We supply spare parts to the cold-room trade, and our fitters keep asking for a replacement lock for door latches.
We need a half lock cylinder in the Euro profile, worked by key from one end, with a cam that throws the latch's blocking piece.

1. Volume: 20,000 a year, each with three keys on a ring.
2. Fit: DIN 18252 profile, with barrel 17 mm, web 10 mm and height 33 mm. The latch's own M5 screw enters a thread across the web, 19 mm below the barrel's axis and 10 mm from the rear face.
3. Room: at most 46 mm from the rear face to the front of the lock, key out.
4. Cam: sweep radius 15 mm, full circle. It must cover the zone from 6 to 13 mm in from the rear face, and lie within the body's outline while the cylinder is slid in.
5. Latches differ in where the cam rests with the key out. We need the standard 30° from the web, and other positions all round, no more than 60° apart. A fitter must be able to change it with hand tools, without taking the lock apart.
6. Duty: 1.5 N·m on the key and 25,000 cycles, to EN 1303.
7. The key goes in with 30 N or less, and can't be pulled out part-way through a turn.
8. At least 5,000 different keys. A key that is only slightly wrong must not turn the lock.
9. Environment: -40 to +40 °C, with condensation.
10. Mass: 100 g or less with keys, since spares go by post.
11. Cost: a mid-priced trade part. It must not feel cheap, but nobody pays extra for high security.
12. Making: we are a general lock and hardware firm. We have presses, lathes, mills, die casting, plastic and metal injection moulding, broaching, heading, spring coiling, welding and heat treatment, with plating, drawn bar and standard fasteners from regular suppliers.

The designer's answer:

**What the latch and the hand ask for**

The profile, the screw and the cam's sweep are fixed. The loads follow from 1.5 N·m on the key. At the cam's tip, 15 mm out, that is 1.5 / 0.015 = 100 N. Whatever joins the cam to a plug of about 13 mm carries 1.5 / 0.013, or about 115 N, on each side. Pushing the key in puts up to 30 N along the axis, and I take the same for pulling it out.

**Using the web: five pin stacks**

The web gives 18 mm of depth below a 13 mm bore. A wafer lock would leave that idle, while spring-loaded pin stacks fill it, so I choose pins.

The number of keys sets the number of pins. Cuts step by 0.6 mm over six depths. At 4 mm pitch, with a 1.2 mm flat and 45° flanks, 2.8 mm is left between flats, so neighbours may differ by four steps but not five. Four pins then give 1,106 codes, which is too few. Five give 6,306. A sixth would fit the 46 mm of room, but adds about 6 g of body and plug to a lock that has no more than 2 g to spare.

The body is 40.5 mm long. The first chamber's axis is 6.2 mm from the front, and the last chamber leaves 1.8 mm of wall before the cam's slot. With the collar, the lock measures 41.6 mm.

**Where the plug and body meet**

The plug is 12.93 mm in a 13 mm bore. The plug's 5 µm of nickel and the bore's 10 µm of anodising, half of which stands proud, take 0.02 mm, which leaves 0.05 mm to run in. At -40 °C the aluminium bore closes on the brass plug by only about 0.002 mm. A 14.5 mm collar takes the push and a spring clip in the slot takes the pull. End play is 0.12 mm, half each way from where the pin bores line up. On nominal sizes the bores are thus at most 0.06 mm out of line, against 0.1 mm of play round the pins, so the collar and clip bear before the pins do. That leaves 0.04 mm for errors in the holes' positions.

**Near-miss keys**

Cut height plus key pin length equals the plug's diameter, so the right key puts every joint on the shear line. The ends of the pins decide what a wrong key does.

- Key pins are domed. A flat end would stand about 0.17 mm above the round plug at its rim and catch.
- Drivers are flat with a 0.2 mm chamfer. If a cut is one step too deep, the driver stands 0.6 mm into the plug. The plug's curve takes about 0.18 mm and the chamfer 0.2 mm, so about 0.2 mm of straight side still blocks.
- If a cut is one step too high, about 0.14 mm of the key pin's full diameter stands past the chamber's edge.

With the key out, the shallowest driver still reaches 1.2 mm into the plug.

The springs are 2.8 mm across, of 0.25 mm stainless wire with 16 active coils, which gives about 0.13 N/mm. From 15 mm free they work between 13.7 and 5.9 mm, or about 0.2 to 1.2 N. They close solid at about 4.5 mm.

**A cam that the fitter can turn**

A splined cam would need the plug drawn out, and the pins would spill. A cam fixed by a screw at the plug's end would sit behind the zone that the latch needs, or cost the plug its rear bearing. So the cam is a ring round the plug inside a 10 mm slot, held by a 2 x 16 mm spring pin through both. The plug has four cross holes 45° apart. As the pin works either way round, that gives eight settings, starting at 30° from the web. The fitter turns the key until the pin lies square to the web, where the slot is open at both ends, punches it out and drives it into another hole.

The pin is rated at 2.82 kN in double shear, or 1.41 kN a side, against 115 N. In two settings it runs along the keyway, where one side has little brass. The other side's 4.3 mm of hole then takes about 1.5 / 0.0043 = 350 N at its middle, which over 2 x 4.3 mm is about 41 MPa.

The slot's floor is 15.5 mm below the axis, 0.5 mm clear of the cam. That leaves only 1 mm of aluminium above the M5 hole, 0.6 mm at its countersunk mouths, and at most 3 mm below it. The standard's positions fix this narrow bridge.

**A key that is thin in the right places**

Under the pins, a ward reaches the middle plane from each side of the keyway, so an upright flat strip of the blade's full height can't enter. The price is two grooves 1.24 mm deep in a 2.28 mm key. I estimate about 340 MPa in the key's neck at 1.5 N·m, which asks for brass rolled extra hard, with a yield of 500 MPa.

The key's back is milled to the plug's radius. It runs on the bore and is the datum for the cuts. The bore also holds the key pins down in the cuts during a turn, which traps the key.

The bow has a window 7.3 mm wide between neck and eye. With solid bows the three keys would weigh 6 g more, and the lock about 104 g. The rims beside the window are 2.1 mm wide. If the hand grips only the bow's far end, each rim carries about 1.5 / 0.021 = 71 N, which bends it to about 210 MPa, less than the neck sees.

**Materials and processes at 20,000 a year**

- **Body:** aluminium 6061, drawn to the profile, so only ends, holes and slot are machined. The bore is reamed last, which clears the burrs, and the body is then anodised against damp and wear. In brass it would weigh 64 g instead of 20 g, and the lock about 142 g. A zinc casting would save only about 14 g of that, and would need draft in the bore.
- **Plug:** free-cutting brass, turned, with the keyway slotted and broached. The keyway runs right through and is open on one side.
- **Cam:** steel, injection moulded from powder with 0.5° of draft, then drilled, zinc plated and black passivated.
- **Clip:** blanked from stainless spring strip.
- **Pins:** brass, turned from rod and tumbled, all 2.9 mm in diameter.
- **Caps:** headed from brass wire, 0.05 mm over the chamber's size, so they hold without a thread.
- **Keys:** blanked, pierced and coined, milled, nickel plated, then cut to code.

The spring pin and the key ring are bought.

**Putting it together**

1. Cut three keys to a code and load the plug with one key and its five key pins.
2. Hold the cam in the slot. Slide the lubricated plug in from the front, through the cam and into the rear wall.
3. Snap the clip on through the slot, then drive the cam pin for the setting ordered.
4. With the plug at rest and the web upward, drop in drivers and springs, and press the caps flush.
5. Try all three keys and a wrong one, then wind the ring through the bows.

**Check against the brief**

1. Volume and three keys on a ring: met; no process here is out of scale at 20,000.
2. Profile and M5 position: met, at the standard's sizes.
3. Length: met, 41.6 mm against 46.
4. Cam: met. It sweeps 15 mm, spans 5.3 to 13.8 mm from the rear face, and its 5.4 mm lug hides in the 10 mm web once the key has turned it there.
5. Settings: met, eight at 45°, including 30°.
6. Torque and cycles: not met yet, and to be tested. The key's neck is the weakest point, and the deep grooves are the cause. EN 1303 tests the key's strength at 2.5 N·m, where my estimate grows to 340 x 2.5 / 1.5 = 570 MPa, over the yield of 500 MPa. As drawn I expect a miss: the neck needs shallower grooves or thicker strip, and its fatigue has to be worked out. The bore's wear and the narrow bridge at the M5 hole have to be tested too, as both are aluminium, and the bridge's stress calculated first.
7. Push of 30 N: to be tested. The tip's 50° ramp is steep, and I expect the key to stick if the lock runs dry at a friction of about 0.3. It needs a PTFE lock lubricant good for -40 °C. If that doesn't last, the ramp must be made flatter, on a longer blade. Key trapped while turned: met.
8. Codes: met, 6,306 before any dull ones are struck out. Near-miss keys: blocked on nominal sizes, to be tested. With a cut one step too high, the plug may rock about 2° before it stops.
9. Cold and damp: to be tested. The key's cuts, the pins and the caps are bare brass, and there are no seals. Where its anodising is worn or scraped through, the aluminium body can corrode against the brass plug, pins and caps. Condensation can also freeze in the keyway and chambers and hold the pins. A keyway cover and a drain aren't in the model yet; they and the body's protection must be settled before release.
10. Mass: not shown yet; on nominal sizes it is about 98 g. The body is 7.53 cm³ x 2.7 = 20.3 g, the plug 4.42 cm³ x 8.5 = 37.6 g, the three keys are 27.1 g and the rest is 13 g. The shallowest cuts make the heaviest keys: they add 1.2 g, and their shorter key pins take off 0.5 g, which makes about 99 g. That leaves only 1 g to spare for tolerances, plating, lubricant, a keyway cover and any thicker key strip, so the lock must be weighed with those cuts, and the plug or bows lightened if it is over.
11. Cost: not costed, which must be done before release. Whether it feels cheap has to be judged on samples. There is no drill protection, in line with the price.
12. Making: met, with processes and suppliers that the firm has. The anodising is a plating shop's work.

design.py (build123d, millimetres) builds the pieces and their assembly, and ends with product, the parts list, where each made piece names the folder of its shop programs. Its other words: bodies: what moves as one, the first standing still; joins: how the copies of a body hold; joints: a tree, each at 0 in the pose drawn; after: joints that move first; holds_by: the pair that keeps a setting, or hand, or load; lifted: off the floor for this move; flexible: thin and springy; stops: copies that meet at the end of a range; followers: pushed along until they touch; springs: their two ends; order: each copy with the way it comes from, and how far; show: about six seconds of the product at work; stands: false if it is held, hung or bolted down; mounted: what a wall, door or bench holds; comes_out: pulls right out; slack: loose by nature, but captive; part_of: the larger machine; in_place: wound, tied or threaded where it sits; yearly: how many are made in a year; spec: the ratings, loads, sizes and flows of such a product; turn: leaves its place by turning.

FILE: design.py
"""Euro profile half cylinder, five pins, with cam and three keys on a ring."""
from math import asin, cos, degrees, radians, sin, tan

from build123d import *


# Body. X runs along the plug from the rear face, the web points to -Z.
BARREL_D, WEB_W, HEIGHT = 17, 10, 33  # Euro profile, DIN 18252
SCREW_D, SCREW_X, SCREW_DROP = 5, 10, 19  # M5 fixing thread, DIN 18252
SCREW_SINK_D = 5.8  # on both sides
LENGTH = 40.5
ROOT_R, EDGE = 0.5, 0.3
SLOT_W, SLOT_DROP = 10, 15.5
BORE_D = 13
CHAMBER_D, CHAMBER_FIRST, CHAMBER_PITCH = 3, 6.2, 4
CHAMBER_SINK_D = 3.4
WEB_END = HEIGHT - BARREL_D / 2
SLOT_REAR, SLOT_FRONT = SCREW_X - SLOT_W / 2, SCREW_X + SLOT_W / 2

# Key. X runs from the shoulder to the bow, Y from the back to the cuts; the hatched face is +Z.
KEY_T = 2.28  # stock strip
KEY_PLAY = 0.1  # a side in the keyway
BLADE_L, BLADE_H = 28.2, 8.4
TIP_H, TIP_RAMP, TIP_BACK, TIP_R = 2.6, 50, 42, 1.2
TIP_BEVEL, TIP_BEVEL_L = 0.4, 1.5  # on both faces
BACK_STOCK, BACK_END = 0.15, 3  # the back is milled to the plug's radius: it runs on the bore and is the datum of the cuts
SHOULDER_L, SHOULDER_H, SHOULDER_R = 5.8, 10.2, 0.6
NECK_SLOPE, NECK_R = 32, 2
BOW_D, BOW_X, BOW_Y = 23, 22.1, 4.9
EYE_D, EYE_X = 7, 27.2
WINDOW_X, WINDOW_W, WINDOW_RIM = 14.4, 7.3, 2.1  # pierced between neck and eye: saves 2 g a key
RIM_W, EYE_RIM_W, FIELD_X, FIELD_DEPTH, FIELD_R = 0.7, 0.5, 13.6, 0.2, 1
HATCH_PITCH, HATCH_DEPTH = 1.1, 0.2
CUT_STEP = 0.6  # six depths, of which this cylinder's code uses four; each cylinder gets a code of its own
CUT_H = {size: BLADE_H - depth * CUT_STEP for size, depth in {"A": 2, "B": 3, "C": 4, "D": 6}.items()}
CODE = "CBCDA"  # sizes of the key pins, from the shoulder on
CUTS = [CUT_H[size] for size in CODE]
CUT_FLAT, CUT_SLOPE = 1.2, 45  # root and flanks of stock cutters
WARD = KEY_T / 2 + KEY_PLAY  # paracentric: under the pins a ward reaches the middle plane from each side
# face, height of the middle, cutter, depth, X where it starts to run out; each is one pass of a ball mill
GROOVES = [(1, 4.2, 1.6, WARD, 3), (1, 8.2, 3.2, 0.6, 4), (-1, 1.8, 1.6, 0.6, 5), (-1, 6.6, 1.6, WARD, 3)]
RUNOUT_R, RUNOUT_ANGLE = 25, 20

# Plug, in the body's frame and at rest: the key's back points to +Z.
PLUG_D = BORE_D - 0.07  # 0.05 of play is left when the plug is plated and the bore anodised
END_PLAY = 0.12  # half each way from where the pin bores line up, so that collar and clip bear before the pins do
COLLAR_D, COLLAR_L, COLLAR_EDGE = 14.5, 1, 0.5
COLLAR_X = LENGTH + END_PLAY / 2
FACE_X = COLLAR_X + COLLAR_L
TAIL_X = 0.2  # the tail runs in the rear wall
CLIP_T = 0.76  # stock strip
GROOVE_D, GROOVE_W = 12.2, 0.9
GROOVE_X = SLOT_FRONT - CLIP_T - END_PLAY / 2
KEY_BACK = PLUG_D / 2  # flush with the plug
MOUTH_D = 5  # a countersink that leads the key's tip in
REST_H = 3.6  # the pins' noses stand this high over the key's back when the key is out
SEAT_D, SEAT_L, DRILL_POINT = 2.7, 0.5, 118  # each nose then sits on the step that the reamer leaves
KEY_IN_PLUG = Pos(FACE_X, 0, KEY_BACK) * Rot(-90, 0, 0)
PIN_X = [LENGTH - CHAMBER_FIRST - i * CHAMBER_PITCH for i in range(len(CUTS))]

# Pin stacks
PIN_D = CHAMBER_D - 0.1
PIN_DOME, PIN_LEAD, PIN_TAPER = 0.2, 0.4, 0.15  # the taper finds the chamber within the plug's end play
NOSE_ANGLE, NOSE_R = 90, 0.8
KEY_PIN_L = {size: PLUG_D - h for size, h in CUT_H.items()}  # on the right key each ends flush with the plug
SEAT_Z = KEY_BACK - REST_H - SEAT_D / 2 / tan(radians(NOSE_ANGLE / 2)) + NOSE_R / sin(radians(NOSE_ANGLE / 2)) - NOSE_R
DRIVER_L, DRIVER_EDGE = 5.5, 0.2  # the chamfer rides out a worn key, but not a cut one step too deep
CAP_D = CHAMBER_D + 0.05  # plain press fit
CAP_DOME = 0.4  # pressed in until the punch meets the web
CAP_L, CAP_LEAD, CAP_TAPER = 3, 0.4, 0.15
SPRING_D, SPRING_WIRE, SPRING_COILS, SPRING_FREE = 2.8, 0.25, 16, 15
DRIVER_END = PLUG_D / 2 + DRIVER_L
SPRING_L = WEB_END - CAP_L - DRIVER_END

# Cam, its pin and the clip
CAM_SWEEP = 15  # DIN 18252
CAM_D, CAM_W, CAM_X, CAM_EDGE = 16.5, 8.5, SLOT_REAR + 0.3, 0.25
CAM_BORE = BORE_D + 0.1
CAM_DRAFT = 0.5  # moulded from steel powder instead of pressed
LUG_W, LUG_ROOT_R, LUG_TIP_R = 5.4, 1.5, 0.4
# The fitter sets the cam by punching its pin into another of the plug's four cross holes. With the key out
# the lug then rests 30 degrees from the web (DIN 18252), or any number of steps further round.
LUG_REST, LUG_STEP = 30, 45  # eight settings
LUG_SETTING = 2
LUG_ANGLE = LUG_REST + LUG_SETTING * LUG_STEP - 180  # from the key's back
CAM_HOLE = -75  # from the lug
CROSS_ANGLE = LUG_ANGLE + CAM_HOLE
CROSS_HOLES = range(CROSS_ANGLE, CROSS_ANGLE + 180, LUG_STEP)
CROSS_X = 1.6  # from the cam's rear face
CROSS_D, CROSS_L, CROSS_WALL, CROSS_TAPER, CROSS_SLIT = 2, 16, 0.4, 0.45, 0.24  # spring pin ISO 8752
CLIP_D = 15
CLIP_BORE, CLIP_GAP, CLIP_R = GROOVE_D - 0.08, GROOVE_D - 0.5, 0.4  # it grips the groove's floor

# Key ring
RING_D, RING_WIRE, RING_PITCH, RING_TURNS = 18, 0.8, 0.85, 1.9

LIE = degrees(asin((BARREL_D - WEB_W) / 2 / (WEB_END - WEB_W / 2))) - 90
TURNED = 205
RING_AT, RING_SWING, RING_LEAN, RING_SPIN = (76.5, -6.3, 9.25), -19, 102, 197
SPARE_POSES = [((84, -7.5, 4.75), 85, 0), ((81.1, -7.4, 2.3), 113, 1.2)]

ON_BASE = (Align.CENTER, Align.CENTER, Align.MIN)


def euro_profile():
    with BuildSketch() as profile:
        Circle(BARREL_D / 2)
        SlotCenterPoint((0, -WEB_END / 2), (0, WEB_W / 2 - WEB_END), WEB_W)
        fillet(profile.vertices().filter_by_position(Axis.Y, -BARREL_D / 2, -1), ROOT_R)
    return profile.sketch


def make_body():
    with BuildPart() as body:
        with BuildSketch(Plane.YZ):
            add(euro_profile())
        extrude(amount=LENGTH)
        with Locations(Plane.YZ):
            Hole(BORE_D / 2)
        chamfer(body.faces().filter_by(Axis.X).edges(), EDGE)
        with Locations((SCREW_X, 0, -SLOT_DROP)):
            Box(SLOT_W, BARREL_D, HEIGHT, align=ON_BASE, mode=Mode.SUBTRACT)
        for side in (1, -1):
            with Locations(Plane((SCREW_X, side * WEB_W / 2, -SCREW_DROP), z_dir=(0, side, 0))):
                CounterSinkHole(SCREW_D / 2, SCREW_SINK_D / 2, WEB_W, 90)
        with Locations(*[Plane((x, 0, -WEB_END), z_dir=(0, 0, -1)) for x in PIN_X]):
            CounterSinkHole(CHAMBER_D / 2, CHAMBER_SINK_D / 2, WEB_END, 90)
    return body.part


def groove_section(face, height, cutter, depth, play=0):
    """One groove of the blade, seen along it: X is the key's height, Y its thickness."""
    with BuildSketch() as section:
        with Locations((height, face * (KEY_T / 2 - depth + KEY_T))):
            SlotOverall(2 * (KEY_T - play), cutter - 2 * play, rotation=90)
    return section.sketch


def keyway():
    """The blade's section with play, open past its back; the grooves leave the wards."""
    with BuildSketch() as way:
        with Locations((BLADE_H + 2 * KEY_PLAY, 0)):
            Rectangle(BLADE_H + 2, KEY_T + 2 * KEY_PLAY, align=(Align.MAX, Align.CENTER))
        for groove in GROOVES:
            add(groove_section(*groove[:4], KEY_PLAY), mode=Mode.SUBTRACT)
    return way.sketch


def make_plug():
    r, point = PLUG_D / 2, SEAT_D / 2 / tan(radians(DRILL_POINT / 2))
    with BuildPart() as plug:
        with BuildSketch() as half:
            Polygon((TAIL_X, 0), (FACE_X, 0), (FACE_X, COLLAR_D / 2), (COLLAR_X, COLLAR_D / 2), (COLLAR_X, r), (TAIL_X, r), align=None)
            chamfer(half.vertices().group_by(Axis.X)[0].sort_by(Axis.Y)[-1], EDGE)
            chamfer(half.vertices().group_by(Axis.X)[-1].sort_by(Axis.Y)[-1], COLLAR_EDGE)
            with Locations((GROOVE_X, GROOVE_D / 2)):
                Rectangle(GROOVE_W, r, align=Align.MIN, mode=Mode.SUBTRACT)
        revolve(axis=Axis.X)
        with Locations(*[(x, 0, SEAT_Z) for x in PIN_X]):  # pin bores
            Cylinder(CHAMBER_D / 2, PLUG_D, align=(Align.CENTER, Align.CENTER, Align.MAX), mode=Mode.SUBTRACT)
            Cylinder(SEAT_D / 2, SEAT_L, align=ON_BASE, mode=Mode.SUBTRACT)
            with Locations((0, 0, SEAT_L)):
                Cone(SEAT_D / 2, 0, point, align=ON_BASE, mode=Mode.SUBTRACT)
        with Locations(*[Pos(CAM_X + CROSS_X, 0, 0) * Rot(angle, 0, 0) for angle in CROSS_HOLES]):
            Hole(CROSS_D / 2)
        with Locations(Plane((FACE_X, 0, KEY_BACK - TIP_H), z_dir=(-1, 0, 0))):
            Cone(MOUTH_D / 2, 0, MOUTH_D / 2, align=ON_BASE, mode=Mode.SUBTRACT)
        with BuildSketch(Plane(KEY_IN_PLUG * Plane.YZ.location)):  # keyway
            add(keyway())
        extrude(amount=-FACE_X, mode=Mode.SUBTRACT)
    return plug.part


def moulded_cam():
    """Axis along Z, lug along X."""
    with BuildPart() as cam:
        with BuildSketch() as outline:
            Circle(CAM_D / 2)
            Rectangle(CAM_D, LUG_W, align=(Align.MIN, Align.CENTER))
            Circle(CAM_SWEEP, mode=Mode.INTERSECT)
            fillet(outline.vertices().filter_by_position(Axis.X, CAM_D / 4, CAM_D / 2 - 0.1), LUG_ROOT_R)
            fillet(outline.vertices().filter_by_position(Axis.X, CAM_SWEEP - 1, CAM_SWEEP - 0.1), LUG_TIP_R)
        extrude(amount=CAM_W)
        draft(cam.faces() - cam.faces().filter_by(Axis.Z), Plane.XY, CAM_DRAFT)
        chamfer(cam.faces().sort_by(Axis.Z)[-1].edges(), CAM_EDGE)
        Cone(CAM_BORE / 2 + CAM_W * tan(radians(CAM_DRAFT)), CAM_BORE / 2, CAM_W, align=ON_BASE, mode=Mode.SUBTRACT)
    return cam.part


def make_cam():
    with BuildPart() as cam:
        add(moulded_cam())
        with Locations(Pos(0, 0, CROSS_X) * Rot(0, 0, CAM_HOLE) * Rot(0, 90, 0)):
            Hole(CROSS_D / 2)
    return cam.part


def make_cam_pin():
    with BuildPart() as pin:
        Cylinder(CROSS_D / 2, CROSS_L)
        chamfer(pin.edges().filter_by(GeomType.CIRCLE), CROSS_TAPER, CROSS_WALL / 2)
        Hole(CROSS_D / 2 - CROSS_WALL)
        with Locations((0, -CROSS_D / 2, 0)):
            Box(CROSS_SLIT, CROSS_D, CROSS_L, mode=Mode.SUBTRACT)
    return pin.part


def clip_outline():
    """Open toward +X."""
    with BuildSketch() as outline:
        Circle(CLIP_D / 2)
        Circle(CLIP_BORE / 2, mode=Mode.SUBTRACT)
        Rectangle(CLIP_D, CLIP_GAP, align=(Align.MIN, Align.CENTER), mode=Mode.SUBTRACT)
        fillet(outline.vertices().filter_by_position(Axis.X, 1, CLIP_D), CLIP_R)
    return outline.sketch


def make_clip():
    with BuildPart() as clip:
        extrude(clip_outline(), CLIP_T)
    return clip.part


def make_key_pin(size):
    """Nose at the origin, dome toward +Z."""
    length, r, half = KEY_PIN_L[size], PIN_D / 2, radians(NOSE_ANGLE / 2)
    blend = (NOSE_R * cos(half), NOSE_R * (1 - sin(half)))
    rim = (r, blend[1] + (r - blend[0]) / tan(half))
    crown = (r - PIN_TAPER, length - PIN_DOME)
    with BuildPart() as pin:
        with BuildSketch(Plane.XZ):
            with BuildLine():
                TangentArc((0, 0), blend, tangent=(1, 0))
                Polyline(blend, rim, (r, length - PIN_DOME - PIN_LEAD), crown)
                TangentArc((0, length), crown, tangent=(1, 0))
                Line((0, length), (0, 0))
            make_face()
        revolve(axis=Axis.Z)
    return pin.part


def make_driver():
    with BuildPart() as pin:
        Cylinder(PIN_D / 2, DRIVER_L, align=ON_BASE)
        chamfer(pin.edges().filter_by(GeomType.CIRCLE), DRIVER_EDGE)
    return pin.part


def make_spring():
    with BuildPart() as spring:
        with BuildSketch():
            Circle(SPRING_D / 2)
            Circle(SPRING_D / 2 - SPRING_WIRE, mode=Mode.SUBTRACT)
        extrude(amount=SPRING_L)
    return spring.part


def make_cap():
    """The spring stands on Z = 0."""
    with BuildPart() as cap:
        with BuildSketch(Plane.XZ):
            with BuildLine():
                Polyline((0, CAP_L), (0, 0), (CAP_D / 2 - CAP_TAPER, 0), (CAP_D / 2, CAP_LEAD), (CAP_D / 2, CAP_L - CAP_DOME))
                TangentArc((0, CAP_L), (CAP_D / 2, CAP_L - CAP_DOME), tangent=(1, 0))
            make_face()
        revolve(axis=Axis.Z)
    return cap.part


def key_blank():
    """The key as it is stamped, without cuts."""
    back = (TIP_H + BACK_STOCK) / tan(radians(TIP_BACK))
    neck = (SHOULDER_H + BACK_STOCK) / tan(radians(NECK_SLOPE))
    ramp = (BLADE_H - TIP_H) / tan(radians(TIP_RAMP))
    with BuildSketch() as blank:
        Polygon((SHOULDER_L + neck, -BACK_STOCK), (SHOULDER_L, SHOULDER_H), (0, SHOULDER_H), (0, BLADE_H),
                (ramp - BLADE_L, BLADE_H), (-BLADE_L, TIP_H), (back - BLADE_L, -BACK_STOCK), align=None)
        with Locations((BOW_X, BOW_Y)):
            Circle(BOW_D / 2)
        fillet(blank.vertices().filter_by_position(Axis.X, SHOULDER_L - 0.1, BOW_X), NECK_R)
        fillet(blank.vertices().sort_by_distance((0, SHOULDER_H, 0))[0], SHOULDER_R)
        fillet(blank.vertices().sort_by(Axis.X)[:2], TIP_R)
        with Locations((EYE_X, BOW_Y)):
            Circle(EYE_D / 2, mode=Mode.SUBTRACT)
        add(bow_window(), mode=Mode.SUBTRACT)
    return blank.sketch


def bow_window():
    """The window between the neck and the eye, with the bow's rim round it."""
    with BuildSketch() as window:
        with Locations((BOW_X, BOW_Y)):
            Circle(BOW_D / 2 - WINDOW_RIM)
        with Locations((WINDOW_X, BOW_Y)):
            Rectangle(WINDOW_W, BOW_D, align=(Align.MIN, Align.CENTER), mode=Mode.INTERSECT)
        fillet(window.vertices(), FIELD_R)
    return window.sketch


def bow_field(inset=0):
    """The field inside the bow's rims: sunk on the plain face, crosshatched on the other."""
    with BuildSketch() as field:
        with Locations((BOW_X, BOW_Y)):
            Circle(BOW_D / 2 - RIM_W - inset)
        split(bisect_by=Plane.YZ.offset(FIELD_X + inset))
        fillet(field.vertices().group_by(Axis.X)[0], FIELD_R)
        with Locations((EYE_X, BOW_Y)):
            Circle(EYE_D / 2 + EYE_RIM_W + inset, mode=Mode.SUBTRACT)
    return field.sketch


def hatch_lines():
    field, count = bow_field(HATCH_DEPTH), int(BOW_D / 2 / HATCH_PITCH)
    lines = [Pos(BOW_X, BOW_Y) * Rot(0, 0, angle) * Edge.make_line((-BOW_D, k * HATCH_PITCH), (BOW_D, k * HATCH_PITCH))
             for angle in (45, -45) for k in range(-count, count + 1)]
    return [edge for edge in (Curve(lines) & field).edges() if edge.length > HATCH_PITCH]


def hatch_groove(line):
    """A 90 degree vee with sloping ends, along a line on the hatched face."""
    d, along = 2 * HATCH_DEPTH, line % 0
    place = Plane(line @ 0 + (0, 0, KEY_T / 2), along, along.cross(Vector(0, 0, -1))).location
    return place * Pos(-d, -HATCH_DEPTH, -d) * Solid.make_wedge(line.length + 2 * d, d, 2 * d, d, d, line.length + d, d)


def coined_blank():
    """The blank with its crosshatch, sunk field and bevelled tip."""
    with BuildPart() as blank:
        extrude(key_blank(), KEY_T / 2, both=True)
        with BuildSketch(Plane.XZ):
            Polygon((-BLADE_L, KEY_T / 2 - TIP_BEVEL), (TIP_BEVEL_L - BLADE_L, KEY_T / 2), (-BLADE_L, KEY_T / 2), align=None)
            mirror(about=Plane.XZ)
        extrude(amount=BLADE_H, both=True, mode=Mode.SUBTRACT)
        with BuildSketch(Plane.XY.offset(-KEY_T / 2)):
            add(bow_field())
        extrude(amount=FIELD_DEPTH, mode=Mode.SUBTRACT)
        add([hatch_groove(line) for line in hatch_lines()], mode=Mode.SUBTRACT)
    return blank.part


def make_key():
    with BuildPart() as key:
        add(coined_blank())
        with BuildSketch(Plane.YZ.offset(BACK_END)):
            Rectangle(KEY_T, 2 * KEY_T)
            with Locations((KEY_BACK, 0)):
                Circle(KEY_BACK, mode=Mode.SUBTRACT)
        extrude(amount=-BACK_END - BLADE_L, mode=Mode.SUBTRACT)
        for face, height, cutter, depth, runout in GROOVES:
            with BuildLine(Plane.XZ.offset(-height)) as path:
                Line((-BLADE_L, 0), (runout, 0))
                JernArc((runout, 0), (1, 0), RUNOUT_R - depth + KEY_T / 2, face * RUNOUT_ANGLE)
            with BuildSketch(Plane.YZ.offset(-BLADE_L)):
                add(groove_section(face, height, cutter, depth))
            sweep(path=path.line, mode=Mode.SUBTRACT)
        with BuildSketch():
            for x, h in zip(PIN_X, CUTS):
                rise = BLADE_H - h + 0.1
                with Locations((x - FACE_X, h)):
                    Trapezoid(CUT_FLAT + 2 * rise / tan(radians(CUT_SLOPE)), rise, CUT_SLOPE, rotation=180, align=(Align.CENTER, Align.MAX))
        extrude(amount=KEY_T, both=True, mode=Mode.SUBTRACT)
    return key.part


def make_key_ring():
    with BuildPart() as ring:
        with BuildLine() as path:
            Helix(RING_PITCH, RING_PITCH * RING_TURNS, RING_D / 2, center=(0, 0, -RING_PITCH * RING_TURNS / 2))
        with BuildSketch(path.line ^ 0):
            Circle(RING_WIRE / 2)
        sweep(is_frenet=True)
    return ring.part


LOCK = Pos(0, 0, BARREL_D / 2) * Rot(LIE, 0, 0)
PLUG = LOCK * Rot(TURNED, 0, 0)
KEY = PLUG * KEY_IN_PLUG
RING = Pos(RING_AT) * Rot(0, 0, RING_SWING) * Rot(RING_LEAN, 0, 0) * Rot(0, 0, RING_SPIN)
SPARES = [Pos(eye) * Rot(0, 0, fan) * Rot(180, lean, 0) * Pos(-EYE_X, -BOW_Y, 0) for eye, fan, lean in SPARE_POSES]
DOWN = Rot(180, 0, 0)
ALONG = Rot(0, 90, 0) * Rot(0, 0, 180)  # Z along the plug, X toward the key's back
NOSES = [PLUG * Pos(x, 0, KEY_BACK - h) * DOWN for x, h in zip(PIN_X, CUTS)]

if __name__ == "__main__":
    key, driver, spring, cap = make_key(), make_driver(), make_spring(), make_cap()
    key_pins = {size: make_key_pin(size) for size in CUT_H}
    assembly = Compound(children=[
        LOCK * make_body(),  # Body-1
        PLUG * make_plug(),  # Plug-1
        PLUG * Pos(CAM_X, 0, 0) * Rot(LUG_ANGLE, 0, 0) * ALONG * make_cam(),  # Cam-1
        PLUG * Pos(CAM_X + CROSS_X, 0, 0) * Rot(CROSS_ANGLE, 0, 0) * make_cam_pin(),  # Cam pin-1
        PLUG * Pos(GROOVE_X, 0, 0) * ALONG * make_clip(),  # Clip-1
        *[nose * key_pins[size] for nose, size in zip(NOSES, CODE) if size == "A"],  # Key pin A
        *[nose * key_pins[size] for nose, size in zip(NOSES, CODE) if size == "B"],  # Key pin B
        *[nose * key_pins[size] for nose, size in zip(NOSES, CODE) if size == "C"],  # Key pin C
        *[nose * key_pins[size] for nose, size in zip(NOSES, CODE) if size == "D"],  # Key pin D
        *[LOCK * Pos(x, 0, -PLUG_D / 2) * DOWN * driver for x in PIN_X],  # Driver
        *[LOCK * Pos(x, 0, -DRIVER_END) * DOWN * spring for x in PIN_X],  # Spring
        *[LOCK * Pos(x, 0, CAP_L - WEB_END) * DOWN * cap for x in PIN_X],  # Cap
        KEY * key,  # Key-1
        *[place * key for place in SPARES],  # Key
        RING * make_key_ring(),  # Key ring-1
    ])


def at(place, *point):
    return list((place * Pos(*point)).position)


def way(place, *direction):
    return list((Rot(*place.orientation) * Pos(*direction)).position)


KEY_PINS = [f"Key pin {size}-{CODE[:i + 1].count(size)}" for i, size in enumerate(CODE)]
STACKS = list(zip(range(1, len(CODE) + 1), PIN_X, CUTS, KEY_PINS))
HOME = 360 - TURNED  # the turn that brings the plug to rest
X = [1, 0, 0]

product = {
    "name": "Euro profile half cylinder with three keys",
    "yearly": 20000,

    "pieces": {
        "Body": {"folder": "body", "material": "aluminium 6061", "finish": "aluminium",  # clear anodised, 0.01 thick
                 "threads": [{"male": False, "d": SCREW_D, "pitch": 0.8, "from": [SCREW_X, -WEB_W / 2, -SCREW_DROP], "to": [SCREW_X, WEB_W / 2, -SCREW_DROP]}]},
        "Plug": {"folder": "plug", "material": "brass C360", "finish": "nickel"},
        "Cam": {"folder": "cam", "material": "alloy steel 42CrMo4", "finish": "blackened steel"},  # zinc plated and black passivated against the damp
        "Cam pin": {"bought": "slotted spring pin ISO 8752 2 x 16, heavy duty, 2.82 kN, black zinc flake", "material": "spring steel",
                    "finish": "blackened steel", "grams": 0.24, "flexible": True},
        "Clip": {"folder": "clip", "material": "stainless spring steel 301", "finish": "stainless steel", "flexible": True},
        **{f"Key pin {size}": {"folder": f"key_pin_{size.lower()}", "material": "brass C360", "finish": "brass"} for size in CUT_H},
        "Driver": {"folder": "driver", "material": "brass C360", "finish": "brass"},
        "Spring": {"folder": "spring", "material": "stainless steel 304", "finish": "stainless steel"},
        "Cap": {"folder": "cap", "material": "brass C260", "finish": "brass"},
        "Key": {"folder": "key", "material": "brass C260", "finish": "nickel"},  # key brass, rolled extra hard (yield 500 MPa or more)
        "Key ring": {"bought": "wire key ring 18 x 0.8, two turns", "material": "stainless spring steel 301", "finish": "stainless steel", "grams": 0.4, "flexible": True},
    },

    "bodies": {
        "housing": ["Body-1"],
        "plug": ["Plug-1", "Cam-1", "Cam pin-1", "Clip-1"],
        "key": ["Key-1"], "ring": ["Key ring-1"], "upper spare": ["Key-2"], "lower spare": ["Key-3"],
        **{f"key pin {n}": [pin] for n, x, h, pin in STACKS},
        **{f"driver {n}": [f"Driver-{n}"] for n, *_ in STACKS},
    },
    "joins": [["Cam pin-1", "Plug-1", "press"], ["Cam pin-1", "Cam-1", "press"], ["Clip-1", "Plug-1", "snap"],
              *[[f"Cap-{n}", "Body-1", "press"] for n, *_ in STACKS]],
    "joints": [
        # The plug turns only with the key right home, and the key leaves only with the plug at rest.
        {"name": "turn", "type": "hinge", "on": "housing", "moves": "plug", "at": at(LOCK, LENGTH / 2, 0, 0), "axis": X, "holds_by": ["Driver-1", "Plug-1"], "lifted": True},  # all five drivers rub on the plug
        {"name": "pull", "type": "slide", "on": "plug", "moves": "key", "at": at(KEY, 0, BLADE_H / 2, 0), "axis": X, "range": [0, BLADE_L + 2], "comes_out": True, "after": {"turn": HOME}},
        *[{"name": f"key pin {n}", "type": "slide", "on": "plug", "moves": f"key pin {n}", "at": at(PLUG, x, 0, -PLUG_D / 4), "axis": way(PLUG, 0, 0, 1), "range": [h - BLADE_H, h - REST_H]} for n, x, h, pin in STACKS],
        *[{"name": f"driver {n}", "type": "slide", "on": "housing", "moves": f"driver {n}", "at": at(LOCK, x, 0, DRIVER_L / 2 - DRIVER_END), "axis": way(LOCK, 0, 0, 1), "range": [h - BLADE_H, h - REST_H]} for n, x, h, pin in STACKS],
        {"name": "ring", "type": "ball", "on": "key", "moves": "ring", "at": at(KEY, EYE_X, BOW_Y, 0), "axis": way(KEY, 0, 0, 1), "slack": True},
        *[{"name": name, "type": "ball", "on": "ring", "moves": name, "at": at(place, EYE_X, BOW_Y, 0), "axis": [0, 0, 1], "slack": True} for name, place in zip(("upper spare", "lower spare"), SPARES)],
    ],
    "stops": [{"joint": "pull", "at": 0, "between": ["Key-1", "Plug-1"]}],
    "followers": [
        *[{"joint": f"key pin {n}", "between": [pin, "Key-1"], "toward": 1} for n, x, h, pin in STACKS],
        *[{"joint": f"driver {n}", "between": [f"Driver-{n}", pin, "Plug-1", "Key-1"], "toward": 1} for n, x, h, pin in STACKS],
    ],
    "springs": [{"copy": f"Spring-{n}", "from": ["housing", at(LOCK, x, 0, CAP_L - WEB_END)], "to": [f"driver {n}", at(LOCK, x, 0, -DRIVER_END)]} for n, x, *_ in STACKS],
    "order": [
        {"put": ["Body-1"]},
        {"put": ["Cam-1"], "from": way(LOCK, 0, -1, 0), "travel": 25},  # held in the slot until the plug is through it
        {"group": "loaded plug", "steps": [
            {"put": ["Plug-1"]},
            {"put": ["Key-1"], "from": X, "travel": 32},
            {"put": KEY_PINS, "from": way(PLUG, 0, 0, -1), "travel": 12}]},
        {"put": ["@loaded plug"], "from": X, "travel": 45},  # with the lubricant on shank, keyway and pins
        {"put": ["Clip-1"], "from": way(PLUG, 0, 0, -1), "travel": 20},
        {"put": ["Cam pin-1"], "from": way(PLUG * Rot(CROSS_ANGLE, 0, 0), 0, 0, 1), "travel": 20},
        *[{"put": [f"{piece}-{n}" for n, *_ in STACKS], "from": way(LOCK, 0, 0, -1), "travel": 22} for piece in ("Driver", "Spring", "Cap")],
        {"put": ["Key-3"], "from": [0, -1, 0], "travel": 30},
        {"put": ["Key-2"], "from": [0, 0, 1], "travel": 20},
        {"put": ["Key ring-1"], "in_place": "threaded"},  # wound through one eye after another
    ],
    "show": [
        {"move": {"turn": HOME}, "seconds": 1.2},
        {"move": {"pull": BLADE_L + 2}, "seconds": 1.3},
        {"move": {"pull": 0}, "seconds": 1.3},
        {"move": {"turn": HOME - 360}, "seconds": 2},
        {"move": {"turn": 0}, "seconds": 1},
    ],
    "stands": False, "mounted": ["Body-1"], "part_of": "cold room door latch",
    "spec": {"grams": 100, "mates": [["Body-1", "M5"]], "loads": [{"joint": "turn", "newton_metres": 1.5}],
             "lubricant": "PTFE lock lubricant for -40 C on plug, keyway and pins, friction 0.2 or less"},
}
